A specialist maker of bagging-line machines needs a four-axis palletizing robot arm with a bag gripper. It will sell through dealers to feed, seed and cement plants, where people still stack filled bags by hand. A dealer's two fitters must be able to install and service it with ordinary tools. Dealers also fit their own grippers, so the arm must carry more than one bag.

The robot stands indoors in bag dust at 0 to 40 °C, with a pick-up table and two pallets around it. The table is open at its sides. Its rollers stand at 66 mm pitch with 25 mm gaps, free to 60 mm below the bag. Dealers' grippers have eight M10 threads on a 180 mm circle, a 100 mm centring bore and an 8 mm dowel hole on that circle. The control cabinet is supplied separately.

The maker has cutting, bending, machining, welding, moulding, coating and assembly shops. Outside suppliers offer castings, forgings, extrusions, gears, heat treatment and electronics.

| Item | Target or limit |
|---|---|
| Volume | 150 a year |
| Payload beside the gripper | 170 kg |
| Bags | to 50 kg, 630 × 380 mm, 90 to 130 mm thick |
| Rate | 400 bags an hour, 4,000 h a year |
| Pallet | 1,200 × 1,000 mm, long side to the robot, middle 1,700 mm from its turning axis |
| Load height with pallet | 1,700 mm |
| Turning range | 270° |
| Headroom | 3,300 mm |
| Base on the floor | 1,000 × 1,000 mm |
| Mass | 1,300 kg |
| Supply | 400 V three-phase, air at 6 bar |
| Safety | ISO 10218-1; arm and bag held if power or air fails |
| Works cost without cabinet | 25,000 euros |

The designer's answer:

**What the pallet and the bag ask**

With the pallet's middle at 1,700 mm, the bag centres lie 1,390 to 2,030 mm from the turning axis. A gripper of about 35 kg makes the load 205 kg. At 2.44 m, the reach I settle on, that is 205 × 9.81 × 2.44 = 4.9 kN m of tilt. The arms bring it to about 6 kN m, and I allow 12 in motion.

400 bags an hour is 9 s a bag. I plan two 90° swings of 2 s, four vertical moves of 0.8 s and two jaw strokes of 0.3 s, together 7.8 s.

**Two slides instead of two large reducers**

A gantry with a rigid mast loses on headroom. With the gripper raised to 2.1 m, 1.6 m of travel and 0.4 m of guide put the mast's top at 4.1 m.

A jointed arm with motors at shoulder and elbow fits. But load and wrist, some 230 kg, ask about 5 kN m of the shoulder and 2.9 kN m of the elbow, before any acceleration. Both reducers would be larger than the waist's, which is rated at 1,960 N m. The cost aim speaks against that.

I choose a pantograph whose two feet ride on ball-screw slides in the turret. The forearm is 1,275 mm and its tail 255, a ratio of five. The wrist moves six times as far as the horizontal slide and five times as far as the vertical one, so 250 and 439 mm of travel give 1,500 and 2,195 mm. Weight at the wrist loads only the lift's drive, not the reach's. A ratio of eight would shorten the lift slide, but load its screw 1.6 times and the reach rails 1.5 times as much.

**Holding the load on the lift screw**

The load alone puts 205 × 9.81 × 5 = 10 kN on the lift carriage, upward. Wrist and arms bring it to about 15 kN by estimate. A 19.1 N m motor, a 3 to 1 belt and a 20 mm lead give 19.1 × 3 × 2π / 0.020 × 0.9 = 16.2 kN. The fixed bearings sit at the screw's foot, so the load pulls the 50 mm screw and cannot buckle it.

A broken belt must not drop the arm. A 60 N m brake therefore sits on the screw itself, where 15 kN makes about 48 N m. That leaves only a quarter in hand, so the brake must grow to 100 N m, and a sensor on the screw must trip it when the belt breaks in motion. Its stopping distance is to be worked out, and so is its seat: the rear arm's legs pass it 152 mm apart, and the 60 N m brake already takes 126.

The reach drive has a 40 mm screw and a 3 kW motor for 8 kN. Its carriage bears six times the load, 12 kN, on four size 35 runners of 49.5 kN each. Both slides share runners, carriage plate and shaft blocks, which saves cost.

**A waist that turns without fighting itself**

A hollow cycloidal reducer of this size bears about 8.8 kN m of tilt, less than my 12. A four-point slewing ring therefore carries the turret. Bolting the reducer rigidly beside it would make two stiff bearing paths, and any height error would load both. So the reducer hangs between flexible discs 131 mm apart: five of 0.5 mm at its case and one of 2 mm at its output. They pass torque and bend to misalignment. Eight M12 at 68 kN on a 134 mm radius hold 7.3 kN m by friction of 0.1, against a 4.9 kN m peak.

With 1,500 kg m² the planned swing needs 2.4 kN m. Over a 9 s cycle that is 1.6 kN m effective, against 1.87 rated.

Cables rise through a tube in the reducer from a hanging loop with 1,180 mm free. It takes ±165° as a twist of 140° a metre.

**Arms cast, frame bolted**

A welded steel box with 5 mm walls would be about as stiff and heavy as aluminium with 15 mm. Welding, however, needs many pieces, stress relief and later boring for every fork. At 150 a year a sand pattern pays, so the links are A356. They have 1.5° of draft, and their cores leave through the forks and, in the forearm, through three windows. Both seats of each pivot are finished in one set-up. At the forearm's inner window the static load gives about 6 MPa, so stiffness and castable walls set the section.

The main pivots have 50 mm shafts. Most run in preloaded taper rollers. The main arm's foot is an open fork whose legs should not bear preload, so it has cylindrical rollers. Nine identical turned caps, and one with a stub for the elbow plate, close the large pivots.

The slide frame is two side plates ground to 39 mm, with four cross plates in grooves closed at one end. It is bolted and doweled, so the turret has no large weldment to machine. A brace on each side ties the lift's post to the bed.

The pedestal is welded from 8 mm folded walls and faced after stress relief. The walls weigh about 83 kg; 20 mm ones would add about 120 kg and use up most of the mass allowance. Its floor plate is 900 mm square. Taking 12 kN m over 0.79 m, two M20 anchors see about 8 kN each.

**Keeping the bag level**

A motor for wrist pitch would add cost and mass at the worst place. Two rods and a triangular elbow plate hold the flange level instead. The wrist axis is 130 mm ahead of its pivot, so the load makes 261 N m. At the rod's shortest lever, about 110 mm, that is 2.4 kN, on rod ends of 23.2 kN.

A 750 W motor and a 70 to 1 reducer turn the tool with 150 N m. The flange has the spigot, screw circle and dowel hole that the dealers' grippers need.

**Taking the bag off the rollers**

Suction is doubtful on dusty woven bags. Two jaws with eight 12 mm fingers each, at 66 mm pitch, swing up between the rollers and reach 45 mm below the bag.

At mid-swing, turning and braking together give 5.9 m/s² at 2.03 m, so a 50 kg bag can push lengthwise with about 300 N. At a friction of 0.2 its weight alone holds 98 N. Two press bars add 590 N, which raises the grip to about 330 N. The controller knows the bag's weight from the pallet pattern, and swings bags over 25 kg in 2.8 s instead of 2, which halves the push to about 150 N. A power cut in mid-swing stops the waist harder: its brake gives 20 × 2 × 79 = 3.2 kN m, where the slower swing needs 1.2. With a 50 kg bag in place of the full payload, at most about 1,000 kg m² turns, so the bag pushes with some 340 N, more than the grip. It can then slip: a softer waist brake or a stronger press is needed before release, and is to be tested.

With lift acceleration and all load at the fingertips, each jaw needs about 73 N m. A 50 mm cylinder would give 990 N × 0.08 m = 79 N m, only 8% more. I therefore take a 63 mm one, with 1,680 N × 0.08 m = 134 N m. Its 72 mm barrel lies between cheeks 77 mm apart, and the pair weighs about 0.9 kg more by estimate, under half a percent of the load. Pilot-operated check valves keep jaws and press closed if air fails. The gripper is mostly laser-cut 6061 plate, which needs no tooling.

**Dust, cables and stops**

A 2 mm sheet cover shields the turret's drives, with a filtered fan; its slot for the arms stays open. The pivots with roller bearings have lip seals, and 22 grease nipples serve bearings, nuts and runners. Conduit and air tube follow the levelling rods, with free loops at elbow and wrist.

Each slide has two switches at either end, in two channels, before polyurethane stop rings. A steel dog and rubber buffers end the waist's turn.

**Building and servicing it**

The pedestal comes first. The turntable, frames, ring and reducer are lowered on as one unit and bolted through the service door, with the output coupling tightened last. Then come screw units, motors, carriages, arms, wrist, rods and the bench-built gripper. Cables and cover finish it. Front and rear panels come off separately. The waist belt surrounds the cables, which must be unplugged to change it.

**Check against the brief**

The model below does not yet have the stronger screw brake and its sensor. Both hold up its release, as does the bag's grip when the waist brakes without power.

- **Volume:** met in the choice of processes; sand patterns, laser cutting and bolted plates suit 150 a year.
- **Payload:** 170 kg, not yet shown, even with its centre near the wrist's axis; loads far off it are to be tested. The lift's continuous margin is only about 8%, on an estimated 15 kN. That force must be worked out from the links' weights, and the lift motor must grow if it comes out above 16.2 kN.
- **Bags:** met for size, and for weight by calculation in the planned moves only. The jaws are 388 mm apart inside, the press covers 80 to 145 mm, and 50 kg is the jaws' limit. At 50 kg, jaw torque and grip are about twice the need of the planned moves. They are to be tested, also with the power cut in mid-move. The jaw torque when both lift brakes grip is to be worked out first.
- **Rate:** 7.8 s planned, or 8.6 s for bags over 25 kg, with vertical moves of about 0.6 m; higher lifts take longer. At the lift's full speed, 0.55 m more travel a cycle brings heavy bags to 9 s; beyond that, lifting must overlap the swing. To be tested.
- **Duty:** to be tested. With 50 kg bags and the same 0.6 m moves, about 8 kN on the lift screw's bearings, of 72 kN a row, gives some 19 years; constant full payload gives under three.
- **Pallet and load height:** met. The shut fingers reach 2,000 mm high from 1,250 to 2,100 mm out, and need 1,727. To clear its neighbours a bag falls up to 175 mm.
- **Turning range:** met, 330°.
- **Headroom:** met, about 2,900 mm over the wrist's cable loop.
- **Base:** met, 900 mm square.
- **Mass:** met by estimate, 1,100 to 1,170 kg; the first robot is to be weighed.
- **Supply:** met, 400 V and 6 bar.
- **Safety:** missed until the screw's brake can surely hold and stop the arm after a belt break, and the gripper can hold a 50 kg bag through a power cut in mid-swing. The other brakes and the check valves are provided; conformity and holding are to be tested.
- **Pick-up table and dealers' grippers:** met. The 12 mm fingers pass the 25 mm gaps and use 45 of the 60 mm below the bag; the flange fits the given threads, bore and dowel.
- **Dust, temperature and work by two fitters:** to be tested.
- **Cost:** not costed; the parts list must be priced against the 25,000 euros before release. Screws instead of large reducers, cast links, shared slide parts and the plate gripper serve it.

I accept some limits. The controller cuts the corners of the field, restricts the wrist's turn when the tool is high, and keeps the jaws shut above 1,900 mm, where their tilting cylinders would come close to the forearm. Near the top the reach runs at half speed. The tool yields about 0.7 mm per kN by estimate, so settling needs a test. A hard waist overrun bends the dog, which is then replaced. Some doweled plates are reamed together and must stay paired.

design.py (build123d, millimetres) builds the pieces and their assembly, and ends with product, the parts list, where each made piece names the folder of its shop programs. Part 1 of 5:

FILE: design.py
"""Four-axis pantograph palletizing robot with a clamshell bag gripper."""

import math
from collections import defaultdict, namedtuple
from functools import cache

from build123d import *


# ---------------------------------------------------------------- Pantograph; points are (y, z), angles count from +y
K = 5  # forearm over tail
TAIL = 255
FOREARM = K * TAIL
MAIN_ARM = 1150
REAR_LEG = MAIN_ARM / K
REAR_ARM = MAIN_ARM + REAR_LEG
ARM_ANGLE = 101
FOREARM_ANGLE = 39.3  # wrist to elbow
LUG = (-130, 130)  # front rod's pins from the elbow and the wrist pivot
REAR_LUG = (140, 100)  # rear rod's pins from the main foot and the elbow
WRIST_AHEAD = 130  # wrist axis from the wrist pivot


def step(point, length, angle):
    return (point[0] + length * math.cos(math.radians(angle)), point[1] + length * math.sin(math.radians(angle)))


def plus(a, b):
    return (a[0] + b[0], a[1] + b[1])


MAIN_FOOT = (-113, 1287)
ELBOW = step(MAIN_FOOT, MAIN_ARM, ARM_ANGLE)
TAIL_PIN = step(ELBOW, TAIL, FOREARM_ANGLE)
WRIST = step(ELBOW, -FOREARM, FOREARM_ANGLE)
LINK_PIN = step(MAIN_FOOT, TAIL, FOREARM_ANGLE)
REAR_FOOT = step(LINK_PIN, -REAR_LEG, ARM_ANGLE)
WRIST_AXIS = WRIST[0] - WRIST_AHEAD
REACH_ENDS = (-28, -278)  # y of the main foot
LIFT_ENDS = (1436, 997)  # z of the rear foot; at the first the open fingers hang just over the floor
WAIST_TURN = 14  # the pedestal's front from the arm
SWEEP = 165  # each way, waist and wrist

# ---------------------------------------------------------------- Pivots
FORK = 108  # half width over the ears' cap seats
EAR = 76  # half width between the ears
HUB = 73  # half width of a link between ears
PAD = 2  # a machined pad stands so far above the cast face
Pivot = namedtuple("Pivot", "shaft seat width cup seal spigot cap circle face waist tie shim")
BIG = Pivot(shaft=50, seat=90, width=21.75, cup=17, seal=10, spigot=65, cap=86, circle=76, face=FORK, waist=76, tie=12, shim=62)  # 30210
SMALL = Pivot(shaft=30, seat=55, width=17, cup=13, seal=7, spigot=40, cap=60, circle=50, face=102, waist=46, tie=8, shim=38)  # 32006
# The main arm's foot is an open fork, whose legs bear no preload: its rollers are cylindrical, and its shims are chosen for 0.05 of end play
FOOT = BIG._replace(width=22, cup=20)  # NJ 210, and a ring before it that leaves the grease its way
CAP_THICK, CAP_SCREWS = 5, 4
CAP_FLOOR, SHIM = 15, 1  # a tie screw draws each cap's floor onto the shaft's end; the shim at its nose is chosen for a light preload
FOOT_SEAL = (BIG.shaft, 72, 7)  # closes the inner side of the bearings in the main arm's foot
FIT = 0.04  # clearance of a spigot or shaft in its bore
PRESS, SNUG, K5 = 0.04, 0.02, 0.01  # interference of a taper cup or bush, of a ball bearing in its seat, and on its shaft
LEAD = 1  # lead-in chamfer
GROUND = 0.5  # ground off each face of a stress-relieved plate

# ---------------------------------------------------------------- Cast links; rows are (x, y0, y1, half width, corner radius at y0, at y1)
DRAFT = math.tan(math.radians(1.5))
SIDE = FORK - PAD
FOOT_R = 70
EAR_R = 78
FORE_TIP_R = 55
MAIN_ROWS = ((0, -FOOT_R, FOOT_R, SIDE, 9, 9), (170, -92, 72, SIDE, 12, 12), (262, -92, 72, SIDE, 12, 14), (325, -80, 70, 85, 18, 24), (740, -80, 70, 85, 18, 24),
             (835, -80, 78, SIDE, 10, 18), (MAIN_ARM, -EAR_R, EAR_R, SIDE, 9, 9))
MAIN_ROOM = ((205, -64, 54, 69, 8, 8), (325, -65, 55, 70, 10, 14), (740, -65, 55, 70, 10, 14), (900, -64, 60, 69, 10, 14), (942, -64, 35, 69, 10, 14))
MAIN_FOOT_GAP = ((-120, -140), (300, -140), (300, -104), (250, -76), (228, 57), (62, 57), (50, 120), (-120, 120))  # room for the short link
MAIN_FORK_GAP = ((960, -120), (1280, -120), (1280, 120), (886, 120), (960, 42))
REAR_ROWS = ((0, -FOOT_R, FOOT_R, SIDE, 9, 9), (REAR_LEG, -72, 66, SIDE, 9, 9), (470, -100, 50, SIDE, 9, 9), (600, -100, 52, SIDE, 10, 10), (700, -78, 58, 86, 16, 16),
             (1130, -74, 58, 86, 16, 16), (1165, -72, 64, SIDE, 10, 10), (REAR_ARM, -EAR_R, EAR_R, SIDE, 9, 9))
REAR_ROOM = ((678, -68, 42, 70, 8, 8), (700, -64, 44, 72, 8, 8), (1140, -60, 44, 72, 8, 8), (1178, -58, 35, 70, 8, 8))
REAR_LEG_GAP = ((-120, -140), (660, -140), (660, 32), (560, 32), (560, 110), (-120, 110))  # longer behind, where the screw's brake comes in
BARREL_R = 56  # a barrel ties the two legs at the foot, and bears its bearings' preload
REAR_FORK_GAP = ((1195, -120), (1510, -120), (1510, 120), (1124, 120), (1195, 35))
FORE_SIDE = HUB - PAD
FORE_ROWS = ((-TAIL, -FOOT_R, FOOT_R, FORE_SIDE, 9, 9), (-105, -156, 71, FORE_SIDE, 22, 10), (40, -158, 71, FORE_SIDE, 22, 10), (260, -147, 69, FORE_SIDE, 22, 10),
             (1100, -80, 55, FORE_SIDE, 22, 10), (FOREARM, -FORE_TIP_R, FORE_TIP_R, FORE_SIDE, 10, 10))
FORE_ROOM = ((-188, -93, 55, 57, 12, 8), (-101, -141, 56, 57, 14, 8), (40, -143, 56, 57, 14, 8), (260, -132, 54, 57, 14, 8), (1100, -66, 41, 57, 14, 8), (1222, -48, 41, 57, 8, 8))
FORE_WINDOWS = (240, 640, 1040)  # core holes in the underside
WINDOW = (90, 56)
LINK_ROWS = ((0, -46, 46, 64, 6, 6), (70, -30, 30, 45, 8, 8), (165, -30, 30, 45, 8, 8), (TAIL, -60, 60, FORE_SIDE, 6, 6))
LINK_HALF, LINK_POCKET, LINK_WEB = 66, (150, 30, 119), 16  # the pocket's length, width and middle
FOOT_BOSS = 68  # half width between the bosses inside a foot
BUSH = (55, 40)  # wrapped bush, outside and length

YELLOW, NAVY, RED, BLACK, SLATE = "#e9c312 paint", "#2b3048 paint", "#b51c26 paint", "#1d1b22 paint", "#38363f paint"
Made = namedtuple("Made", "make material finish")
MADE, BOUGHT = {}, {}


def made(name, material, finish):
    """Lists a piece that the shop makes."""
    def listed(make):
        MADE[name] = Made(cache(make), material, finish)
        return MADE[name].make
    return listed


def buy(name, sold_as, make, material=None, finish=None, grams=None, **more):
    """Lists a piece that is bought."""
    words = dict(bought=sold_as, material=material, finish=finish, grams=grams, **more)
    BOUGHT[name] = (cache(make), {key: value for key, value in words.items() if value is not None})


def thread(male, d, pitch, z0, z1):
    return {"male": male, "d": d, "pitch": pitch, "from": [0, 0, z0], "to": [0, 0, z1]}


STEEL, SHEET, SHAFTING, ALLOY, CAST = "mild steel S235", "steel DC01", "steel C45", "aluminium 6061-T6", "aluminium A356"
SPRING_STRIP = "stainless spring steel 301"
LOW = (Align.CENTER, Align.CENTER, Align.MIN)
HIGH = (Align.CENTER, Align.CENTER, Align.MAX)


def link_place(point, angle, x=0):
    """Where a link lies: its X along the angle, its Z along the pivots."""
    return Plane((x, *point), x_dir=(0, *step((0, 0), 1, angle)), z_dir=(1, 0, 0)).location


def section(x, y0, y1, half, r0, r1):
    """A cast beam's outline across X: its two walls lean in from the parting at Z = 0."""
    lean = half * DRAFT
    with BuildSketch(Plane.YZ.offset(x)) as outline:
        Polygon((y0, 0), (y0 + lean, -half), (y1 - lean, -half), (y1, 0), (y1 - lean, half), (y0 + lean, half), align=None)
        for corner, radius in ((y0 + lean, r0), (y1 - lean, r1)):
            fillet([v for v in outline.vertices() if abs(v.X - corner) < 1e-6], radius)
    return outline.sketch


def beam(rows):
    """A ruled loft through the rows, with its flat sides as true planes."""
    with BuildPart() as body:
        loft([section(*row) for row in rows], ruled=True, clean=False)
    return Solid(Shell([Face(f.outer_wire()) if f.is_planar else f for f in body.faces()])).fix()


@cache
def skin(rows):
    """A cast link's outside: the beam, and each end section swung half round its pivot."""
    with BuildPart() as body:
        add(beam(rows))
        for row, way in ((rows[0], 1), (rows[-1], -1)):
            half = split(section(*row), Plane.XZ, Keep.BOTTOM, mode=Mode.PRIVATE)
            revolve(half.faces(), Axis((row[0], 0, 0), (0, 0, way)), 180)
    return body.part


# ---------------------------------------------------------------- Holes
AIR_PORT, SMALL_PORT = 13.157, 9.728  # G1/4 and G1/8, ISO 228
PITCH = {3: 0.5, 4: 0.7, 5: 0.8, 6: 1, 8: 1.25, 10: 1.5, 12: 1.75, 16: 2, 20: 2.5, AIR_PORT: 1.337, SMALL_PORT: 0.907}  # ISO 261 coarse
CORE = {3: 2.5, 4: 3.3, 5: 4.2, 6: 5, 8: 6.8, 10: 8.5, 12: 10.2, 16: 14, 20: 17.5, AIR_PORT: 11.8, SMALL_PORT: 8.8}
CLEAR = {3: 3.4, 4: 4.5, 5: 5.5, 6: 6.6, 8: 9, 10: 11, 12: 13.5, 16: 17.5, 20: 22}  # ISO 273 medium
HEAD = {4: 8, 5: 10, 6: 11, 8: 15, 10: 18, 12: 20, 16: 26}  # counterbores for ISO 4762
UP, DOWN, RIGHT, LEFT, BACK, FRONT = (0, 0, 1), (0, 0, -1), (1, 0, 0), (-1, 0, 0), (0, 1, 0), (0, -1, 0)
Drilling = namedtuple("Drilling", "at way d depth kind through sink", defaults=("plain", True, 0))
HOLES = {}


def clear(size, points, way, depth, sink=0):
    """Through holes for screws, counterbored if sink is given."""
    return [Drilling(tuple(p), way, CLEAR[size], depth, "plain", True, sink and (HEAD[size], sink)) for p in points]


def plain(d, points, way, depth, through=True):
    return [Drilling(tuple(p), way, d, depth, "plain", through) for p in points]


def tapped(size, points, way, depth, through=False):
    return [Drilling(tuple(p), way, size, depth, "tap", through) for p in points]


def reamed(d, points, way, depth, through=False):
    return [Drilling(tuple(p), way, d, depth, "ream", through) for p in points]


def grease_ways(spots):
    """M6 ports for grease nipples, each drilled on to the room that it feeds; a spot is (point, way, depth)."""
    return [hole for at, way, depth in spots for hole in plain(CORE[6], [at], way, depth) + tapped(6, [at], way, 8)]


def radial(centre, r, angle, z, to):
    """A grease way from the radius r toward a pivot's axis, as far as the radius to."""
    return (*step(centre, r, angle), z), (*step((0, 0), -1, angle), 0), r - to + 1


def ring(d, count, z=0, start=0, centre=(0, 0)):
    """Points on a bolt circle."""
    return [(*step(centre, d / 2, start + 360 * k / count), z) for k in range(count)]


def grid(xs, ys, zs):
    return [(x, y, z) for x in xs for y in ys for z in zs]


def both(value):
    return (-value, value)


def drilled_depth(hole):
    """Depth of the full diameter that the drill leaves in a blind hole."""
    return hole.depth + {"tap": 3 * PITCH.get(hole.d, 0), "ream": 0.6, "plain": 0}[hole.kind]


def drill_size(hole):
    return {"tap": CORE.get(hole.d), "ream": hole.d - (0.2 if hole.through else 0.1), "plain": hole.d}[hole.kind]


@cache
def hole_body(d, depth, kind, through, sink):
    hole = Drilling(None, None, d, depth, kind, through, sink)
    points = [(0, 0), (sink[0] / 2, 0), (sink[0] / 2, sink[1]), (d / 2, sink[1])] if sink else [(0, 0), (d / 2, 0)]
    points.append((d / 2, depth))
    if through:
        points.append((0, depth))
    else:
        r, end = drill_size(hole) / 2, drilled_depth(hole)
        points += {"tap": [(r, depth), (r, end)], "ream": [(d / 2, end - 0.03)], "plain": []}[kind] + [(0, end + r / math.tan(math.radians(59)))]
    return turned(points)


def holes(piece, *lists):
    """The drillings of a piece as a list of cutters; they are kept for its programs and its list of threads."""
    HOLES[piece] = [hole for group in lists for hole in group]
    return [Plane(h.at, z_dir=h.way).location * hole_body(*h[2:]) for h in HOLES[piece]]


def turned(points):
    """A body of revolution about Z through (radius, z)."""
    with BuildPart() as body:
        with BuildSketch(Plane.XZ):
            with BuildLine():
                Polyline(*points, close=True)
            make_face()
        revolve(axis=Axis.Z)
    return body.part


def bore(d, top, bottom, lead=LEAD):
    """A cutter for a seat along Z, with a lead-in at its mouth."""
    way = math.copysign(1, top - bottom)
    return turned([(0, top), (d / 2 + lead, top), (d / 2, top - way * lead), (d / 2, bottom), (0, bottom)])


def through_bore(d, top, bottom, lead=LEAD):
    """A cutter for a bore along Z, with a lead-in at both ends."""
    return turned([(0, top), (d / 2 + lead, top), (d / 2, top - lead), (d / 2, bottom + lead), (d / 2 + lead, bottom), (0, bottom)])


def rod(d, z0, z1):
    return turned([(0, z0), (d / 2, z0), (d / 2, z1), (0, z1)])


def sleeve(inside, outside, z0, z1):
    return turned([(inside / 2, z0), (outside / 2, z0), (outside / 2, z1), (inside / 2, z1)])


def chamfered(points):
    """A profile whose corners (r, z, chamfer) are broken."""
    out = []
    for k, (r, z, *size) in enumerate(points):
        for other in ((points[k - 1], points[(k + 1) % len(points)]) if size else ()):
            share = size[0] / math.dist((r, z), other[:2])
            out.append((r + (other[0] - r) * share, z + (other[1] - z) * share))
        out += [(r, z)] * (not size)
    return out


def outline(points):
    """A face through corners (x, y), or (x, y, radius) where they are round."""
    with BuildSketch() as sketch:
        with BuildLine():
            Polyline(*[p[:2] for p in points], close=True)
        make_face()
        for x, y, radius in [p for p in points if len(p) == 3]:
            fillet(sketch.vertices().sort_by_distance((x, y, 0))[0], radius)
    face = sketch.face()
    return face if face.normal_at().Z > 0 else -face


def round_circles(circles):
    """The face inside a band drawn taut round circles (centre, radius), counter-clockwise."""
    pairs = list(zip(circles, circles[1:] + circles[:1]))
    normals = [math.degrees(math.atan2(b[1] - a[1], b[0] - a[0]) - math.acos((r - s) / math.dist(a, b))) for (a, r), (b, s) in pairs]
    with BuildSketch() as sketch:
        with BuildLine():
            for ((a, r), (b, s)), before, after in zip(pairs, normals[-1:] + normals, normals):
                CenterArc(a, r, before, (after - before) % 360)
                Line(step(a, r, after), step(b, s, after))
        make_face()
    return sketch.face()


def mirrored(points):
    """The right half of an outline and its mirror image."""
    return [*points, *[(-x, *rest) for x, *rest in points[::-1]]]


def plate(face, thickness, z=0):
    with BuildPart() as body:
        with BuildSketch(Plane.XY.offset(z)):
            add(face)
        extrude(amount=thickness)
    return body.part


def keyway(bore_d, width, z0, z1):
    """A cutter for a hub's keyway toward +X, DIN 6885."""
    return plate(outline([(0, -width / 2), (bore_d / 2 + KEY_DEPTH, -width / 2), (bore_d / 2 + KEY_DEPTH, width / 2), (0, width / 2)]), z1 - z0, z0)


def key(shaft_d, width, length, z):
    """A round-ended key, or the pocket for it, on the +X side of a shaft along Z."""
    with BuildPart() as body:
        with BuildSketch(Plane.YZ.offset(shaft_d / 2 - KEY_SUNK)):
            with Locations((0, z)):
                SlotOverall(length, width, rotation=90)
        extrude(amount=KEY_HEIGHT)
    return body.part


def make_key(length):
    """DIN 6885 A; it lies on z = 0, along X."""
    with BuildPart() as body:
        with BuildSketch():
            SlotOverall(length, 8)
        extrude(amount=KEY_HEIGHT)
        chamfer(body.edges().group_by(Axis.Z)[0] + body.edges().group_by(Axis.Z)[-1], 0.3)
    return body.part


KEY_HEIGHT, KEY_SUNK, KEY_DEPTH = 7, 4, 3.3

# ---------------------------------------------------------------- Bent strips: they start along X, are wide along Y and fold up
Strip = namedtuple("Strip", "thickness width lengths angles radii")  # lengths between the outside corners, inside radii


def strip_corners(strip):
    """The outside corners (x, z) and the heading after each."""
    corners = [((0, 0), 0)]
    for length, angle in zip(strip.lengths, (*strip.angles, 0)):
        point, heading = corners[-1]
        corners.append((step(point, length, heading), heading + angle))
    return corners


def on_strip(strip, leg, along, y):
    """A point on a leg's outside, and the way into the sheet."""
    point, heading = strip_corners(strip)[leg]
    (x, z), (u, w) = step(point, along, heading), step((0, 0), 1, heading + 90)
    return (x, y, z), (u, 0, w)


def strip_holes(kind, size, strip, leg, spots, **words):
    return [hole for along, y in spots for at, way in [on_strip(strip, leg, along, y)] for hole in kind(size, [at], way, strip.thickness, **words)]


def bent(strip):
    corners, t = strip_corners(strip), strip.thickness
    outside, inside = [corners[0][0]], [(0, t)]
    for (point, heading), angle, radius in zip(corners[1:], strip.angles, strip.radii):
        outside.append((*point, radius + t))
        inside.append((*step(point, t / math.cos(math.radians(angle / 2)), heading - angle / 2 + 90), radius))
    end, heading = corners[-1]
    with BuildPart() as body:
        with BuildSketch(Plane.XZ):
            add(outline([*outside, end, step(end, t, heading + 90), *inside[::-1]]))
        extrude(amount=strip.width, dir=BACK)
    return body.part


# ---------------------------------------------------------------- Pedestal and waist
PEDESTAL, PEDESTAL_CUT, PEDESTAL_TOP = 650, 70, 650
FLOOR, FLOOR_HOLE, BASE_PLATE = 900, 520, 20
ANCHORS = (395, 280)  # holes for eight M20
EYE_BOSS = (60, 35)  # in the floor plate's corners, for the four M20 eyes by which the robot is hoisted
GUSSET, GUSSET_AT = (100, 220, 10), 170
CORNER = PEDESTAL_CUT * math.sqrt(2)
FACE = PEDESTAL - 2 * PEDESTAL_CUT
WELD_GAP = 0.05
WALL = Strip(8, PEDESTAL_TOP - 2 * BASE_PLATE, (CORNER / 2 - WELD_GAP, FACE, CORNER, FACE, CORNER / 2 - WELD_GAP), (45,) * 4, (10,) * 4)
WALL_SCREWS = {0: [(30, 16)], 1: [(255, 16)], 2: [(34, 16), (64, 16)], 3: [(255, 16)]}  # blanking screws, by leg
Opening = namedtuple("Opening", "leg down size lid screws")  # in the rear wall, from its top
HATCH = Opening(3, 130, (340, 130), (390, 180, 4), grid(both(183), both(78), [0]))  # for the connectors
DOOR = Opening(1, 210, (360, 300), (410, 350, 3), grid((-193, 0, 193), both(163), [0]))  # for the torque wrench and the cable loop
SOCKET_AT, SOCKET_HOLE, SOCKET_SCREWS, AIR_AT, AIR_HOLE = (-130, -60), (36, 86), (32, 103), 55, 17
BATTERY_AT, BATTERY, BATTERY_SCREWS = 0, (20, 56), 18
DUMP_AT, DUMP, DUMP_SCREWS = 135, (50, 90, 60), 35
SEAT_D, SEAT_HOLE, SEAT_THICK, SEAT_RECESS = 520, 415, 64, 5.5
TOP_FACED, WRENCH_HOLE = 4, 32  # depth of the seats that are cut after welding; each bolt of the inner ring is turned over one of two holes
SEAT_CLAMPS, TOP_CLAMPS = 507, 270  # circles of the holes that hold them on the router
RING_D, RING_RACE, RING_HOLE, RING_HIGH, RING_STEP = 493, 400, 307, 60, 10  # slewing ring 400 x 25
RING_CIRCLES, RING_BOLTS, RING_START, SEAT_FIT = (457, 343), 20, 9, RING_D + 0.1
RING_DOWEL, RING_DOWEL_LONG, RING_DOWEL_HOLE, RING_DOWEL_SLOT = 10, 24, 10.1, 12  # two in the turntable centre the case discs, and the inner ring by a hole and a slot
# The slewing ring alone carries the turret. The reducer hangs inside it as the spacer of a double disc coupling: a pack of discs ties its case to the
# turntable, and one disc its output to the pedestal. Both are stiff in torsion, and bend to errors of height, tilt and centre
Disc = namedtuple("Disc", "bore outside thick")
CASE_DISC, CASE_DISCS, OUTPUT_DISC = Disc(190, 400, 0.5), 5, Disc(130, 410, 2)
CASE_SLOT_AT, CASE_SLOT_BOW, CASE_SLOT_SPAN, CASE_SLOT_WIDE, CASE_SLOT_END = 149, 60, 52, 4, 14  # a bowed slot between two holes frees each of the case's bolts from the clamped rim
RIM_CIRCLE, RIM_BOLTS, OUTPUT_WINDOW = 378, 6, 36  # the output disc's bolts in the pedestal, and the wrench's way between them
CASE_WASHER, RIM_WASHER = Disc(13, 24, 2.5), Disc(17, 30, 3)  # ISO 7089 M12 and M16
DISC_ROOM, DISC_PLAY = 2, 0.6  # relief beside a disc's free part, and its play on what centres it
TOP_HOLE, PILOT_LAND = 240, 170  # the reliefs begin at the pedestal's opening and outside the turntable's pilot
CASE_NUT_HOLE = 36  # in the turntable; the case's nuts float in them
SEAT_Z = PEDESTAL_TOP - TOP_FACED
RING_Z = SEAT_Z + SEAT_THICK - SEAT_RECESS
PACK_Z = RING_Z + RING_HIGH + RING_STEP
TABLE_Z, TABLE_THICK, TABLE = PACK_Z + CASE_DISCS * CASE_DISC.thick, 25, (652, 912)
TABLE_FACED, RING_SEAT = 2, 410  # depth of the seats of slewing ring and side frames
TABLE_LOW = TABLE_Z - TABLE_FACED
DECK = TABLE_LOW + TABLE_THICK
REDUCER_PILOT, REDUCER_CASE, REDUCER_FLANGE, REDUCER_CIRCLES, REDUCER_BOLTS = 150, 240, 18, (268, 165), 8
REDUCER_SHAFT, REDUCER_BORE, REDUCER_FOOT, REDUCER_D = 85, 70, 200, 300
# Ten M16 clamp the output disc between the output and a hub; two dowels in the output clock both. The coupling's screws are of class 12.9, its faces dry
REDUCER_PLACES, REDUCER_DOWEL, HUB_DOWEL_HOLE = 12, 16, 16.5
REDUCER_Z = SEAT_Z
TUBE_D, TUBE_BORE, TUBE_FLANGE, TUBE_CIRCLE, TUBE_LONG = 65, 59, (112, 8), 94, 230
TUBE_PLAY = 0.3
COUPLING_HUB = Disc(TUBE_D + 1, REDUCER_FOOT, BASE_PLATE - TOP_FACED - OUTPUT_DISC.thick)  # it floats in the pedestal's opening, and carries the cable tube
# The cables hang in a loop from a clamp on the pedestal to one on the turret: 1180 free, which the waist twists by 140 degrees a metre
BUNDLE, BUNDLE_EAR, BUNDLE_POST, DECK_POST, LOOP_R, LOOP_Z = 50, 92, 200, 80, 100, 210
BUNDLE_AT, DECK_POST_AT = step((0, 2 * LOOP_R), BUNDLE_EAR, 215), step((0, 0), BUNDLE_EAR, -5)
BASE_EARTH, TABLE_EARTH = (150, 120), (-105, -200)
STOP_R, STOP_ANGLE, STOP_BLOCK = 320, 135, (60, 76, 70)
STOP_TURN, STOP_KNEE, STOP_FLANK = 10, 38, 40  # each face lies flat on the dog; above the knee it falls back, so that the bent dog keeps its lever
SWITCH_R, SWITCH_ANGLE, SWITCH_SCREWS = 362, -45, 20
# In an overrun the buffer sinks into its pocket, and the dog bears on the knee with 88 kN. Its neck bends at 4.6 kN m and so takes up the
# swing's 3 kJ, with 60 MPa in the block's root; the dog is then renewed
DOG_ANGLE, DOG_THICK, DOG_FOOT, DOG_NECK, DOG_BOLTS, DOG_DOWEL = -45, 40, (140, 25), (36, 115), 50, 20
BUFFER, BUFFER_STUD, BUFFER_POCKET, BUFFER_HIGH = (20, 15), (6, 10), (24, 11), 20


def dog_points(z, spots=both(DOG_BOLTS)):
    return [(*step(step((0, 0), STOP_R, DOG_ANGLE), u, DOG_ANGLE + 90), z) for u in spots]


def reducer_points(z, dowels=False):
    """The bolts of the reducer's output, or the two dowels that face each other on their circle."""
    return [p for k, p in enumerate(ring(REDUCER_CIRCLES[1], REDUCER_PLACES, z)) if (k % (REDUCER_PLACES // 2) == 0) == dowels]


def case_points(z):
    return ring(REDUCER_CIRCLES[0], REDUCER_BOLTS, z, 180 / REDUCER_BOLTS)


def rim_points(z):
    return ring(RIM_CIRCLE, RIM_BOLTS, z, 180 / RIM_BOLTS)


def ring_dowel_points(z):
    return ring(RING_CIRCLES[1], 2, z)


def switch_points(z):
    return [(*step((0, 0), SWITCH_R + r, SWITCH_ANGLE), z) for r in (20, 20 + SWITCH_SCREWS)]


@made("Floor plate", STEEL, NAVY)
def make_floor_plate():
    with BuildPart() as floor:
        with BuildSketch():
            RectangleRounded(FLOOR, FLOOR, 30)
            RectangleRounded(FLOOR_HOLE, FLOOR_HOLE, 60, mode=Mode.SUBTRACT)
            with GridLocations(2 * ANCHORS[0], 2 * ANCHORS[1], 2, 2):
                Circle(12, mode=Mode.SUBTRACT)
            with GridLocations(2 * ANCHORS[1], 2 * ANCHORS[0], 2, 2):
                Circle(12, mode=Mode.SUBTRACT)
        extrude(amount=BASE_PLATE)
    return floor.part


@made("Eye boss", STEEL, NAVY)
def make_eye_boss():
    d, high = EYE_BOSS
    with BuildPart() as boss:
        Cylinder(d / 2, high, align=LOW)
        add(holes("Eye boss", tapped(20, [(0, 0, high)], DOWN, high, True)), mode=Mode.SUBTRACT)
    return boss.part


@made("Gusset", STEEL, NAVY)
def make_gusset():
    wide, high, thick = GUSSET
    with BuildPart() as gusset:
        with BuildSketch():
            add(outline([(12, 0), (wide, 0), (wide, 20), (20, high), (0, high), (0, 12)]))
        extrude(amount=thick)
    return gusset.part


@made("Pedestal front", STEEL, NAVY)
def make_pedestal_front():
    with BuildPart() as wall:
        add(bent(WALL))
        add(holes("Pedestal front", *[strip_holes(tapped, 8, WALL, leg, spots, through=True) for leg, spots in WALL_SCREWS.items()]), mode=Mode.SUBTRACT)
    return wall.part


def opening_plane(opening):
    at, way = on_strip(WALL, opening.leg, FACE / 2, opening.down)
    return Plane(at, x_dir=Vector(way).cross(Vector(BACK)), z_dir=-Vector(way))


@made("Pedestal rear", STEEL, NAVY)
def make_pedestal_rear():
    taps = [strip_holes(tapped, 6, WALL, o.leg, [(FACE / 2 + u, o.down + v) for u, v, _ in o.screws], through=True) for o in (HATCH, DOOR)]
    with BuildPart() as wall:
        add(bent(WALL))
        for opening in (HATCH, DOOR):
            with BuildSketch(opening_plane(opening)):
                RectangleRounded(*opening.size, 12)
            extrude(amount=-WALL.thickness, mode=Mode.SUBTRACT)
        add(holes("Pedestal rear", *taps), mode=Mode.SUBTRACT)
    return wall.part


def lid_outline(opening):
    with BuildSketch() as sketch:
        RectangleRounded(*opening.lid[:2], 8)
        with Locations(*opening.screws):
            Circle(CLEAR[6] / 2, mode=Mode.SUBTRACT)
    return sketch.face()


@made("Service door", STEEL, NAVY)
def make_service_door():
    return plate(lid_outline(DOOR), DOOR.lid[2])


def socket_points(x, z):
    return grid([x + u for u in both(SOCKET_SCREWS[0] / 2)], both(SOCKET_SCREWS[1] / 2), [z])


def connector_plate_outline():
    with BuildSketch() as sketch:
        add(lid_outline(HATCH))
        with Locations(*[(x, 0) for x in SOCKET_AT]):  # cut-outs of a size 16B housing
            RectangleRounded(*SOCKET_HOLE, 3, mode=Mode.SUBTRACT)
        for x, d in ((BATTERY_AT, BATTERY[0] + 1), (AIR_AT, AIR_HOLE)):
            with Locations((x, 0)):
                Circle(d / 2, mode=Mode.SUBTRACT)
        with Locations(*grid([DUMP_AT], both(DUMP_SCREWS), [0])):
            Circle(CLEAR[5] / 2, mode=Mode.SUBTRACT)
    return sketch.face()


@made("Connector plate", STEEL, NAVY)
def make_connector_plate():
    thick = HATCH.lid[2]
    spots = [p for x in SOCKET_AT for p in socket_points(x, thick)] + grid([BATTERY_AT], both(BATTERY_SCREWS), [thick])
    with BuildPart() as hatch:
        add(plate(connector_plate_outline(), thick))
        add(holes("Connector plate", tapped(4, spots, DOWN, thick, True)), mode=Mode.SUBTRACT)
    return hatch.part


def pedestal_top_outline():
    with BuildSketch() as plan:
        Rectangle(PEDESTAL, PEDESTAL)
        chamfer(plan.vertices(), PEDESTAL_CUT)
        fillet(plan.vertices(), WALL.radii[0] + WALL.thickness)
        Circle(TOP_HOLE / 2, mode=Mode.SUBTRACT)
        with Locations(*ring(RING_CIRCLES[1], 2)):
            Circle(WRENCH_HOLE / 2, mode=Mode.SUBTRACT)
    return plan.face()


RIM_SEAT = RIM_CIRCLE - RIM_WASHER.outside
TOP_RELIEF = (TOP_HOLE - 2, RIM_SEAT, TOP_FACED + OUTPUT_DISC.thick + DISC_ROOM)  # inside, outside and depth
TOP_SEATS = ((RIM_SEAT - 2, OUTPUT_DISC.outside + DISC_PLAY, TOP_FACED + OUTPUT_DISC.thick), (SEAT_HOLE - 5, SEAT_D + 2, TOP_FACED))


@made("Pedestal top", STEEL, NAVY)
def make_pedestal_top():
    t = BASE_PLATE
    with BuildPart() as top:
        add(plate(pedestal_top_outline(), t))
        add([sleeve(inside, outside, t - deep, t) for inside, outside, deep in (TOP_RELIEF, *TOP_SEATS)], mode=Mode.SUBTRACT)
        add(holes("Pedestal top", clear(16, ring(RING_CIRCLES[0], RING_BOLTS, t, RING_START), DOWN, t), clear(16, rim_points(t), DOWN, t),
                  tapped(6, [(*BASE_EARTH, 0)], UP, t, True), tapped(10, [(*BUNDLE_AT, 0)], UP, t, True), tapped(5, switch_points(t), DOWN, 12),
                  plain(12, [(*step((0, 0), SWITCH_R + 8, SWITCH_ANGLE - 7), t)], DOWN, t), reamed(10, ring(RING_CIRCLES[0], 2, t), DOWN, t, True),
                  clear(6, ring(TOP_CLAMPS, 4, t, 45), DOWN, t)), mode=Mode.SUBTRACT)
    return top.part


@made("Bearing seat", STEEL, NAVY)
def make_bearing_seat():
    land = SEAT_THICK - SEAT_RECESS
    with BuildPart() as seat:
        add(sleeve(SEAT_HOLE, SEAT_D, 0, SEAT_THICK))
        add(rod(SEAT_FIT, land, SEAT_THICK), mode=Mode.SUBTRACT)
        add(holes("Bearing seat", clear(16, ring(RING_CIRCLES[0], RING_BOLTS, land, RING_START), DOWN, land), reamed(10, ring(RING_CIRCLES[0], 2, 0), UP, 23),
                  clear(6, ring(SEAT_CLAMPS, 4, SEAT_THICK), DOWN, SEAT_THICK)), mode=Mode.SUBTRACT)
    return seat.part


@made("Cable tube", STEEL, BLACK)
def make_cable_tube():
    with BuildPart() as tube:
        add(sleeve(TUBE_BORE, TUBE_D, -TUBE_FLANGE[1] - 6, TUBE_LONG))
    return tube.part


@made("Tube flange", STEEL, BLACK)
def make_tube_flange():
    d, thick = TUBE_FLANGE
    with BuildPart() as flange:
        add(sleeve(TUBE_D + TUBE_PLAY, d, -thick, 0))
        add(holes("Tube flange", clear(6, ring(TUBE_CIRCLE, 4, 0, 22.5), DOWN, thick)), mode=Mode.SUBTRACT)
    return flange.part


def stop_face(way, high=0):
    """One of the stop block's two faces: Z out of it, X upward."""
    return Plane((0, way * STOP_BLOCK[1] / 2, high), x_dir=UP, z_dir=(*step((0, 0), 1, way * (90 + STOP_TURN)), 0))


@made("Stop block", STEEL, NAVY)
def make_stop_block():
    (thick, long, high), (pocket, deep) = STOP_BLOCK, BUFFER_POCKET
    floors = [stop_face(way, BUFFER_HIGH).offset(-deep) for way in (1, -1)]
    with BuildPart() as block:
        Box(thick, 2 * long, high, align=LOW)
        for way in (1, -1):
            split(bisect_by=stop_face(way), keep=Keep.BOTTOM)
            split(bisect_by=Plane(stop_face(way, STOP_KNEE).location * Rot(0, STOP_FLANK, 0)), keep=Keep.BOTTOM)
        with Locations(*floors):
            Cylinder(pocket / 2, deep, align=LOW, mode=Mode.SUBTRACT)
        add(holes("Stop block", *[tapped(BUFFER_STUD[0], [floor.origin], tuple(-floor.z_dir), BUFFER_STUD[1] + 2) for floor in floors]), mode=Mode.SUBTRACT)
    return block.part


def dog_outline(stock=0):
    """It hangs from y = 0."""
    (long, thick), (wide, drop) = DOG_FOOT, DOG_NECK
    return outline(mirrored([(long / 2, stock), (long / 2, -thick, 3), (wide / 2, -thick, 10), (wide / 2, -drop, 4)]))


@made("Stop dog", "structural steel S355", BLACK)
def make_stop_dog():
    middle = DOG_THICK / 2
    with BuildPart() as dog:
        add(plate(dog_outline(), DOG_THICK))
        add(holes("Stop dog", clear(16, grid(both(DOG_BOLTS), [0], [middle]), FRONT, DOG_FOOT[1]), reamed(DOG_DOWEL, [(0, 0, middle)], FRONT, DOG_DOWEL)), mode=Mode.SUBTRACT)
    return dog.part


RING_GREASE = [radial((0, 0), RING_D / 2, angle, 35, RING_RACE / 2 + 11) for angle in (36, 72)]


def make_ring_outer():
    with BuildPart() as race:
        add(turned([(RING_RACE / 2 + 2, 0), (RING_D / 2 - 1, 0), (RING_D / 2, 1), (RING_D / 2, RING_HIGH), (RING_RACE / 2 + 2, RING_HIGH), (RING_RACE / 2 + 2, 45), (RING_RACE / 2 + 12, 35), (RING_RACE / 2 + 2, 25)]))
        add(holes("Slewing ring outer", tapped(16, ring(RING_CIRCLES[0], RING_BOLTS, 0, RING_START), UP, 32), grease_ways(RING_GREASE)), mode=Mode.SUBTRACT)
    return race.part


def make_ring_inner():
    top, r = RING_HIGH + RING_STEP, RING_RACE / 2 + 1.9
    hole, slot = ring_dowel_points(top)
    with BuildPart() as race:  # with its balls
        add(turned([(RING_HOLE / 2, RING_STEP), (r, RING_STEP), (r, 25), (r + 10, 35), (r, 45), (r, top), (RING_HOLE / 2, top)]))
        add(holes("Slewing ring inner", clear(16, ring(RING_CIRCLES[1], RING_BOLTS, top, RING_START), DOWN, RING_HIGH),
                  plain(RING_DOWEL_HOLE, [hole], DOWN, RING_DOWEL_LONG / 2, False)), mode=Mode.SUBTRACT)
        with BuildSketch(Plane.XY.offset(top)), Locations(slot[:2]):
            SlotOverall(RING_DOWEL_SLOT, RING_DOWEL_HOLE)
        extrude(amount=-RING_DOWEL_LONG / 2, mode=Mode.SUBTRACT)
    return race.part


REDUCER_HIGH = PACK_Z - CASE_WASHER.thick - REDUCER_Z


@made("Case disc", SPRING_STRIP, "stainless steel")
def make_case_disc():
    with BuildLine() as bow:
        CenterArc((0, 0), CASE_SLOT_BOW, -CASE_SLOT_SPAN / 2, CASE_SLOT_SPAN)
    with BuildPart() as disc:
        with BuildSketch():
            Circle(CASE_DISC.outside / 2)
            Circle(CASE_DISC.bore / 2, mode=Mode.SUBTRACT)
            with Locations(*ring(RING_CIRCLES[1], RING_BOLTS, 0, RING_START)):
                Circle(CLEAR[16] / 2, mode=Mode.SUBTRACT)
            with Locations(*ring_dowel_points(0)):
                Circle((RING_DOWEL + DISC_PLAY) / 2, mode=Mode.SUBTRACT)
            with Locations(*case_points(0)):
                Circle(CLEAR[12] / 2, mode=Mode.SUBTRACT)
            with PolarLocations(CASE_SLOT_AT - CASE_SLOT_BOW, REDUCER_BOLTS, 180 / REDUCER_BOLTS):
                SlotArc(bow.edge(), CASE_SLOT_WIDE, mode=Mode.SUBTRACT)
                with Locations(bow.edge() @ 0, bow.edge() @ 1):
                    Circle(CASE_SLOT_END / 2, mode=Mode.SUBTRACT)
        extrude(amount=CASE_DISC.thick)
    return disc.part


@made("Output disc", SPRING_STRIP, "stainless steel")
def make_output_disc():
    with BuildPart() as disc:
        with BuildSketch():
            Circle(OUTPUT_DISC.outside / 2)
            Circle(OUTPUT_DISC.bore / 2, mode=Mode.SUBTRACT)
            with Locations(*ring(REDUCER_CIRCLES[1], REDUCER_PLACES), *rim_points(0)):
                Circle(CLEAR[16] / 2, mode=Mode.SUBTRACT)
            with Locations(*ring(RING_CIRCLES[1], RIM_BOLTS)):
                Circle(OUTPUT_WINDOW / 2, mode=Mode.SUBTRACT)
        extrude(amount=OUTPUT_DISC.thick)
    return disc.part


@made("Coupling hub", STEEL, "grey steel")
def make_coupling_hub():
    t = COUPLING_HUB.thick
    with BuildPart() as hub:
        with BuildSketch():
            Circle(COUPLING_HUB.outside / 2)
            Circle(COUPLING_HUB.bore / 2, mode=Mode.SUBTRACT)
        extrude(amount=t)
        add(holes("Coupling hub", clear(16, reducer_points(t), DOWN, t), plain(HUB_DOWEL_HOLE, reducer_points(t, True), DOWN, t),
                  tapped(6, ring(TUBE_CIRCLE, 4, t, 22.5), DOWN, t, True)), mode=Mode.SUBTRACT)
    return hub.part


def make_reducer_output():
    with BuildPart() as output:  # with its pin carrier and cycloid discs
        add(turned([(REDUCER_BORE / 2, 0), (REDUCER_FOOT / 2, 0), (REDUCER_FOOT / 2, 40), (108, 40), (108, 95), (REDUCER_SHAFT / 2 + 10.1, 95), (REDUCER_SHAFT / 2 + 10.1, 45), (REDUCER_BORE / 2, 45)]))
        add(holes("Waist reducer output", tapped(16, reducer_points(0), UP, 28), reamed(REDUCER_DOWEL, reducer_points(0, True), UP, 22)), mode=Mode.SUBTRACT)
    return output.part


def make_reducer_case():
    top, r, flange = REDUCER_HIGH, REDUCER_SHAFT / 2 + 0.1, REDUCER_D / 2
    with BuildPart() as case:
        add(turned([(100.1, 20), (REDUCER_CASE / 2, 20), (REDUCER_CASE / 2, top - REDUCER_FLANGE), (flange, top - REDUCER_FLANGE), (flange, top), (REDUCER_PILOT / 2, top), (REDUCER_PILOT / 2, top + 9),
                    (REDUCER_PILOT / 2 - 1, top + 10), (r, top + 10), (r, 95.1), (108.1, 95.1), (108.1, 39.9), (100.1, 39.9)]))
        add(holes("Waist reducer case", clear(12, case_points(top), DOWN, REDUCER_FLANGE)), mode=Mode.SUBTRACT)
    return case.part


def make_reducer_input():
    top, r = MOTOR_Z - 18 - REDUCER_Z, REDUCER_SHAFT / 2
    with BuildPart() as shaft:  # with its eccentric bearings and key
        add(turned([(REDUCER_BORE / 2, 45.1), (r + 10, 45.1), (r + 10, 95), (r, 95), (r, top), (REDUCER_BORE / 2, top)]))
        add(key(REDUCER_SHAFT, 8, 36, top - 23))
    return shaft.part


def make_heavy_socket():
    with BuildPart() as socket:
        with BuildSketch():
            RectangleRounded(44, 114, 4)
        extrude(amount=4)
        with BuildSketch():
            RectangleRounded(43, 93, 5)
        extrude(amount=29)
        Box(SOCKET_HOLE[0] - 2, SOCKET_HOLE[1] - 4, 16, align=HIGH)
        with Locations((0, 0, 29)):
            Box(35, 84, 12, align=HIGH, mode=Mode.SUBTRACT)
        with Locations((0, 0, 17)), GridLocations(14, 9, 2, 8):
            Cylinder(1.25, 9, align=LOW)
        with Locations(*socket_points(0, 0)):
            Cylinder(CLEAR[4] / 2, 10, mode=Mode.SUBTRACT)
    return socket.part


def make_air_inlet():
    with BuildPart() as union:
        add(sleeve(8, 16, -22, 18))
        with BuildSketch():
            RegularPolygon(11, 6, major_radius=False)
            Circle(4, mode=Mode.SUBTRACT)
        extrude(amount=6)
    return union.part


def make_battery_case():
    """Its flange lies on z = 0, the cap above, the cell below."""
    d, long = BATTERY
    with BuildPart() as case:
        with BuildSketch():
            SlotOverall(2 * BATTERY_SCREWS + 14, d + 6, rotation=90)
            with GridLocations(1, 2 * BATTERY_SCREWS, 1, 2):
                Circle(CLEAR[4] / 2, mode=Mode.SUBTRACT)
        extrude(amount=4)
        add([rod(d, -long, 0), rod(d + 4, 0, 14)])
    return case.part


def make_dump_valve():
    """It hangs under z = 0, with its ports and plug in the far face."""
    with BuildPart() as valve:
        Box(*DUMP, align=HIGH)
        fillet(valve.edges().filter_by(Axis.Z), 4)
        add(holes("Dump valve", tapped(5, grid([0], both(DUMP_SCREWS), [0]), DOWN, 11)), mode=Mode.SUBTRACT)
    return valve.part


GREASE_NIPPLE_D = 6  # thread, major diameter
GREASE_NIPPLE_DEEP = 5.5  # length of the thread
GREASE_NIPPLE_AF = 7  # hexagon, across flats
GREASE_NIPPLE_BODY = 3  # height of the hexagon
GREASE_NIPPLE_ANGLE = 0  # the head's lean from the thread's axis
GREASE_NIPPLE_Z = 3  # height at which the head's axis leaves the thread's
GREASE_NIPPLE_OUT = 0  # along the head's axis to its foot
GREASE_NIPPLE_HEAD = 6.5  # diameter of the head's bead, which the coupler grips


def make_grease_nipple_nipple():
    lean = math.radians(GREASE_NIPPLE_ANGLE)
    along = (math.sin(lean), 0, math.cos(lean))
    with BuildPart() as nipple:
        Cylinder(GREASE_NIPPLE_D / 2, GREASE_NIPPLE_DEEP, align=(Align.CENTER, Align.CENTER, Align.MAX))
        chamfer(nipple.edges().group_by(Axis.Z)[0], 0.6)
        with BuildSketch():
            RegularPolygon(GREASE_NIPPLE_AF / 2, 6, major_radius=False, rotation=30)  # a flat faces +x
        extrude(amount=GREASE_NIPPLE_BODY)
        with BuildSketch(Plane(origin=(0, 0, GREASE_NIPPLE_Z), x_dir=(along[2], 0, -along[0]), z_dir=(0, -1, 0))):  # half the head
            f = GREASE_NIPPLE_OUT
            Polygon((0, 0), (3, 0), (3, f), (2.45, f + 1.4), (2.45, f + 2.8), (GREASE_NIPPLE_HEAD / 2, f + 3.8), (GREASE_NIPPLE_HEAD / 2, f + 4.9), (1.6, f + 7.5), (0, f + 7.5), align=None)
        revolve(axis=Axis((0, 0, GREASE_NIPPLE_Z), along))
        with Locations(Plane(origin=(0, 0, GREASE_NIPPLE_Z), x_dir=(along[2], 0, -along[0]), z_dir=along).offset(GREASE_NIPPLE_OUT + 7.5)):
            Cylinder(1, 1, mode=Mode.SUBTRACT)
            with Locations((0, 0, -0.9)):
                Sphere(0.9)  # the ball that closes it
        with Locations((0, 0, -GREASE_NIPPLE_DEEP)):
            Cylinder(1.25, GREASE_NIPPLE_DEEP + GREASE_NIPPLE_Z, align=(Align.CENTER, Align.CENTER, Align.MIN), mode=Mode.SUBTRACT)
    return nipple.part


def make_tube_bush():
    """It lies on the tube's end at z = 0, with its skirt round the tube."""
    r, skirt, outside = TUBE_BORE / 2, TUBE_D / 2 - 0.7, TUBE_D / 2 + 2
    return turned(chamfered([(r, 0), (skirt, 0), (skirt, -5), (outside, -5), (outside, 3, 1), (r, 3, 1.5)]))


def make_bundle_clamp():
    """Its ear lies on z = 0 toward +X, its band below."""
    with BuildPart() as clamp:
        with BuildSketch():
            SlotOverall(2 * BUNDLE_EAR + 22, 22)
            split(bisect_by=Plane.YZ)
        extrude(amount=-4)
        Cylinder(BUNDLE / 2 + 5, 16, align=HIGH)
        Cylinder(BUNDLE / 2, 40, mode=Mode.SUBTRACT)
        with Locations((BUNDLE_EAR, 0, 0)):
            Cylinder(CLEAR[10] / 2, 10, mode=Mode.SUBTRACT)
    return clamp.part


def make_spacer(across, long, size, stud, tap):
    """A hexagon standoff that stands on z = 0, its stud below."""
    pitch = PITCH[size]
    with BuildPart() as post:
        Cylinder(0.59 * across, long, align=LOW)
        chamfer(post.edges().filter_by(GeomType.CIRCLE), 0.08 * across)
        with BuildSketch():
            RegularPolygon(across / 2, 6, major_radius=False, rotation=30)
        extrude(amount=long, mode=Mode.INTERSECT)
        with Locations((0, 0, long)):
            Cylinder(size / 2, tap, align=HIGH, mode=Mode.SUBTRACT)
        Cylinder(size / 2 - 0.65 * pitch, 1.5 * pitch, align=HIGH)  # undercut
        with Locations((0, 0, -1.5 * pitch)):
            Cylinder(size / 2, stud - 1.5 * pitch, align=HIGH)
        chamfer(post.edges().group_by(Axis.Z)[0], 0.6 * pitch)
    return post.part


def buy_spacer(name, across, long, size, stud, tap, metal, grams):
    buy(name, f"male-female hexagon standoff M{size} x {long} + {stud}, {across} across flats, {metal}", lambda: make_spacer(across, long, size, stud, tap), metal, metal, grams,
        threads=[thread(True, size, PITCH[size], -1.5 * PITCH[size], -stud), thread(False, size, PITCH[size], long, long - tap)])


LUG_BARREL = (22, 0, 3)


def make_earth_lug():
    with BuildPart() as lug:
        with BuildSketch():
            Circle(6)
            Rectangle(14, 5, align=(Align.MIN, Align.CENTER))
            Circle(3.2, mode=Mode.SUBTRACT)
        extrude(amount=1)
        with Locations(Location(LUG_BARREL, (0, 90, 0))):
            Cylinder(2.9, 10, align=HIGH)
    return lug.part


def make_buffer():
    with BuildPart() as buffer:
        Cylinder(BUFFER[0] / 2, BUFFER[1], align=LOW)
        fillet(buffer.edges().sort_by(Axis.Z)[-1], 3)
        Cylinder(BUFFER_STUD[0] / 2, BUFFER_STUD[1], align=HIGH)
    return buffer.part

def make_waist_switch():
    with BuildPart() as switch:
        with Locations((-2, 0, 0)):
            Box(32, 40, 70, align=LOW)
        fillet(switch.edges().filter_by(Axis.Z), 4)
        with Locations((28, 0, 0)):
            Box(40, 30, 6, align=LOW)
        with Locations((20, 0, 0), (20 + SWITCH_SCREWS, 0, 0)):
            Cylinder(CLEAR[5] / 2, 12, mode=Mode.SUBTRACT)
    return switch.part


SLEWING = "four-point contact slewing ring bearing 400 x 25, gearless, sealed, 493 x 307 x 70"
REDUCER = "hollow-shaft cycloidal reducer, size 200, 79 to 1, 1960 N m rated, 4900 N m peak"
buy("Slewing ring outer", SLEWING, make_ring_outer, "bearing steel", "blackened steel", 27000)
buy("Slewing ring inner", SLEWING, make_ring_inner, "bearing steel", "blackened steel", 24000)
buy("Waist reducer output", REDUCER, make_reducer_output, "steel", "grey steel", 19000)
buy("Waist reducer case", REDUCER, make_reducer_case, "steel", "grey steel", 18000)
buy("Waist reducer input", REDUCER, make_reducer_input, "steel", "ground steel", 3500)
buy("Power socket", "heavy-duty connector, bulkhead housing 16B, keyed modular insert, 16 + 8 pins, 500 V 35 A", make_heavy_socket, "aluminium", "grey paint", 260)
buy("Signal socket", "heavy-duty connector, bulkhead housing 16B, keyed insert, 72 pins, 250 V 10 A", make_heavy_socket, "aluminium", "grey paint", 230)
buy("Air inlet", "push-in bulkhead union M16 x 1.5 for 10 mm tube, 10 bar", make_air_inlet, "brass", "nickel", 45, threads=[thread(True, 16, 1.5, 0, -22)])
buy("Tube bush", "edge protecting end bush for a 65 x 3 cable tube, push-on grommet", make_tube_bush, "rubber", "black rubber", 8)
buy("Bundle clamp", f"rubber-lined cable clamp {BUNDLE}, with M10 ear, cord grip for a bundle", make_bundle_clamp, "steel", "zinc steel", 95)
buy_spacer("Clamp post", 17, BUNDLE_POST, 10, 15, 20, "steel", 390)
buy_spacer("Deck post", 17, DECK_POST, 10, 15, 20, "steel", 155)
buy("Battery case", "panel battery holder with screw cap, with a lithium cell ER14505, 3.6 V 2.6 Ah, and its blocking diode", make_battery_case, "PA6", "black plastic", 45)
buy("Dump valve", "safety exhaust valve 3/2, G1/4, two monitored channels, 24 V DC 3 W, 10 bar, with silencer", make_dump_valve, "aluminium", "aluminium", 620)
buy("Grease nipple", "grease nipple M6, DIN 71412 A, straight", make_grease_nipple_nipple, "zinc steel", "zinc steel", 3.1, threads=[thread(True, 6, 1, 0, -5.5)])
buy("Earth lug", "crimp ring lug M6 for 6 mm2 earth wire", make_earth_lug, "copper", "tin-plated steel", 3)
buy("Earth washer", "toothed lock washer DIN 6798 A 6.4", lambda: sleeve(6.4, 11, 0, 1), "spring steel", "zinc steel", 0.4)
buy("Stop buffer", "rubber bump stop 20 x 15, M6 x 10 stud", make_buffer, "rubber", "black rubber", 11, threads=[thread(True, BUFFER_STUD[0], 1, 0, -BUFFER_STUD[1])])
buy("Waist switch", "inductive proximity switch, block 40 x 70, 24 V DC, 15 mm range, M12 plug", make_waist_switch, "PBT", "grey plastic", 130)


# ---------------------------------------------------------------- Slide frame, carriages and drives
RAIL_X, FRAME_OUT, FRAME_THICK = 175, 192.5, 40 - 2 * GROUND
FRAME_IN, FRAME_FOOT = FRAME_OUT - FRAME_THICK, DECK - TABLE_FACED
RAIL_WIDE, RAIL_HIGH, RAIL_PITCH, RAIL_SINK, RUNNER_HIGH, RUNNER_HOLES = 34, 29, 80, 12, 55, 50  # size 35 profile rail
SHOULDER_X, SHOULDER_HIGH = RAIL_X - RAIL_WIDE / 2, 5  # the rails lie against shoulders
GROOVE_DEEP, GROOVE_PLAY, GROOVE_FLARE, RELIEF = 5, 0.06, (8, 2), 10  # the cross plates slide in grooves to their closed ends
TONGUE_X = FRAME_IN + GROOVE_DEEP - FIT
BLOCK_HIGH, BLOCK_THICK, BLOCK_R, BLOCK_BOLTS = 100, 30 - 2 * GROUND, 55, (-48, -16, 16, 48)  # the shaft stands BLOCK_HIGH over the carriage
BLOCK_OUT, BLOCK_FOOT = 2 * FORK - HUB, 66  # so that the same caps serve
BLOCK_EYES = 63  # from the top: two M8 holes in the rim, by which a carriage is slung
CARRIAGE_HALF, CARRIAGE_LONG, CARRIAGE_THICK, CARRIAGE_SHIFT, RUNNER_AT = 215, 200, 30, 22, 58
RAIL_DROP = BLOCK_HIGH + CARRIAGE_THICK + RUNNER_HIGH  # from a foot's shaft to its rails' seat and its screw's axis
BED_Z, UPRIGHT_Y = MAIN_FOOT[1] - RAIL_DROP, REAR_FOOT[0] + RAIL_DROP
REACH_RAIL, LIFT_RAIL = (490, -175), (720, 1250)  # length and middle
NOTCH, BED_END, SEAT_END = (-40, 268), 220, 888  # the belts pass through the notch
FRAME_END, FRAME_BOLTS, FRAME_DOWELS = 420, (-390, -300, -210, 288, 345, 395), (-345, 316)
BRACKET_THICK, BRACKET_BOLTS, BRACKET_DOWELS, EDGE_BOLTS, EDGE_DOWELS = 50, (60, 13), 44, (-70, -20, 30), (-86, 46)
# Along a screw, Z counts from its fixed shoulder toward its pulley
Fixed = namedtuple("Fixed", "bearing way back top lid circle nut")  # the bearing pair, its plate's passage and two faces, its lid and its lock nut
Ball = namedtuple("Ball", "name d nut long flange thick flat circle bolt bracket fixed")
REACH_SCREW = Ball("Reach", 40, 63, 100, 93, 14, 70, 78, 8, BRACKET_THICK, Fixed((35, 72, 30), 52, -7, 32, 112, 92, (52, 14)))
LIFT_SCREW = Ball("Lift", 50, 75, 140, 110, 16, 85, 93, 10, 70, Fixed((40, 90, 46), 58, -11, 48, 130, 110, (62, 16)))
SCREW_LEAD, STOP_RING, SCREW_WAY = 20, 10, 52
NUT_ANGLES, LID_ANGLES = (15, 45, 135, 165, 195, 225, 315, 345), (0, 45, 135, 180, 225, 315)
LID_THICK, LID_GAP = 10, 0.5  # the lid's spigot clamps the outer rings, and its flange stays clear of the plate
FLOAT, FLOAT_PLATE, FLOAT_LIP, FLOAT_PLAY = (30, 62, 16), 30 - 2 * GROUND, 5, 2  # the lip backs the stop ring
FLOAT_SEAT = FLOAT[1] + 0.02  # H7: the outer ring slides as the screw warms
PULLEY_OUT, PULLEY_LONG, PULLEY_BORE, BELT_WIDE, BELT_PITCH = 20, 42, 30, 30, 8  # HTD 8M
BRAKE, BRAKE_CIRCLE, BRAKE_BORE, BRAKE_HUB = (126, 58), 112, 25, (-1, 31)  # on the lift screw's top: it holds the arm without the belt
REACH_NUT, LIFT_NUT = [CARRIAGE_SHIFT - BRACKET_THICK / 2 + ball.bracket + ball.thick for ball in (REACH_SCREW, LIFT_SCREW)]  # the flange's face from the foot's shaft
REACH_SHOULDER = REACH_ENDS[1] - REACH_NUT - STOP_RING + REACH_SCREW.fixed.back
LIFT_SHOULDER = LIFT_ENDS[1] + LIFT_NUT - LIFT_SCREW.long - STOP_RING + LIFT_SCREW.fixed.back
REACH_SPAN = REACH_ENDS[0] - REACH_NUT + REACH_SCREW.long + STOP_RING - REACH_SHOULDER  # to the far plate
LIFT_SPAN = LIFT_ENDS[0] + LIFT_NUT + STOP_RING - LIFT_SHOULDER
FRONT_BOLTS, FOOT_BOLTS, TAIL_BOLTS = (-45, -150, -255), (-42, -82), (-95, -185)  # from the screw's axis, toward the carriage
FRONT_TONGUE, FOOT_TONGUE, TAIL_TONGUE = (-296, -14), (-102, -14), (-205, -77)  # likewise
Groove = namedtuple("Groove", "end angle wide long bolts size sink screw")  # its closed end in (y, z), its run, and the bolts along it


def groove(screw, far, tongue, bolts, size, sink, length):
    """Where one of a screw's two plates lies in a side frame."""
    span = REACH_SPAN if screw is REACH_SCREW else LIFT_SPAN
    back, wide = (-span - FLOAT_PLATE, FLOAT_PLATE) if far else (screw.fixed.back, screw.fixed.top - screw.fixed.back)
    if screw is REACH_SCREW:
        y = REACH_SHOULDER - back - wide / 2
        return Groove((y, BED_Z + tongue[0]), 90, wide, SHOULDER_HIGH - tongue[0], [(y, BED_Z + v) for v in bolts], size, sink, length)
    z = LIFT_SHOULDER - back - wide / 2
    return Groove((UPRIGHT_Y - tongue[1], z), 0, wide, FRAME_END - UPRIGHT_Y + tongue[1], [(UPRIGHT_Y - v, z) for v in bolts], size, sink, length)


GROOVES = (groove(REACH_SCREW, False, FRONT_TONGUE, FRONT_BOLTS, 16, 0, 60), groove(REACH_SCREW, True, TAIL_TONGUE, TAIL_BOLTS, 12, 22, 35),
           groove(LIFT_SCREW, False, FOOT_TONGUE, FOOT_BOLTS, 16, 0, 60), groove(LIFT_SCREW, True, FOOT_TONGUE, FOOT_BOLTS, 10, 11, 40))
BELT_WAY = (210, 5)  # a recess under the lift pulley, through which its belt is changed
TABLE_CLAMPS, FRAME_CLAMPS = (120, 230), ((-333, 900), (-333, 1050), (-38, 1000), (110, 1040), (385, 1110), (375, 1630))  # holes that hold a plate on the router
# A brace on each side ties the post to the bed. It stands off on two packers, so that the lift carriage passes. Its bolts, of class 10.9,
# hold 15 kN each by friction on unpainted faces; the reach drive's peak asks 11
PACKER, PACKER_BOLTS, BRACE_THICK = (80, 200, 35), (44, RAIL_PITCH), 12  # its bolts pass between those of the rail
PACKERS = ((BED_END - PACKER[0] / 2, 1000), (UPRIGHT_Y + 50, LIFT_RAIL[1] + RAIL_PITCH / 2))  # their middles
RUNNER_LONG, RUNNER_LOW, RUNNER_CAPS = 80, 7.5, 112.4
# Each carriage has a cam that works two roller switches at each end, on the far frame, and holds them down all the way to the stop ring.
# With the rated load and 50 ms for relay and brake, the reach stops from full speed in 49, the lift in 35 as the tool falls and in 17 as it rises.
# The first switch trips that far before the ring, and is passed at a quarter of the speed only, which leaves the ring under 50 J
LIMIT, LIMIT_SCREWS, LIMIT_HEAD, LIMIT_SUNK = (30, 50, 16), (20, -17), 18, 4  # the lever's axis lies LIMIT_SUNK behind the rail's seat
LIMIT_LEVER, LIMIT_ROLLER, LIMIT_LEANS = 26, (14, 23, 28), (45, 60, 75, 90)  # its lean at rest, at the trip, on the cam and at its end
CAM_RAMP, CAM_RISE, CAM_THICK, CAM_SCREWS = 30, 14, 6, both(RUNNER_AT)
REACH_CAM, LIFT_CAM = (-75, 0), both(70)  # the flats, from the feet's shafts
CAM_DROP = RUNNER_HIGH + LIMIT_SUNK - step((0, 0), LIMIT_LEVER, LIMIT_LEANS[2])[0] - LIMIT_ROLLER[0] / 2  # under the carriage plate
TRIPS = {"Reach home": REACH_ENDS[1] + 50, "Reach out": REACH_ENDS[1] + 4, "Reach slow": REACH_ENDS[0] - 50, "Reach in": REACH_ENDS[0] - 4,
         "Lift home": 1100, "Lift top": LIFT_ENDS[1] + 33, "Lift slow": LIFT_ENDS[0] - 40, "Lift bottom": LIFT_ENDS[0] - 4}  # top and bottom are the tool's
Limit = namedtuple("Limit", "at turn way")  # the lever's axis in (y, z), the slide's run, and the way in which the cam comes on
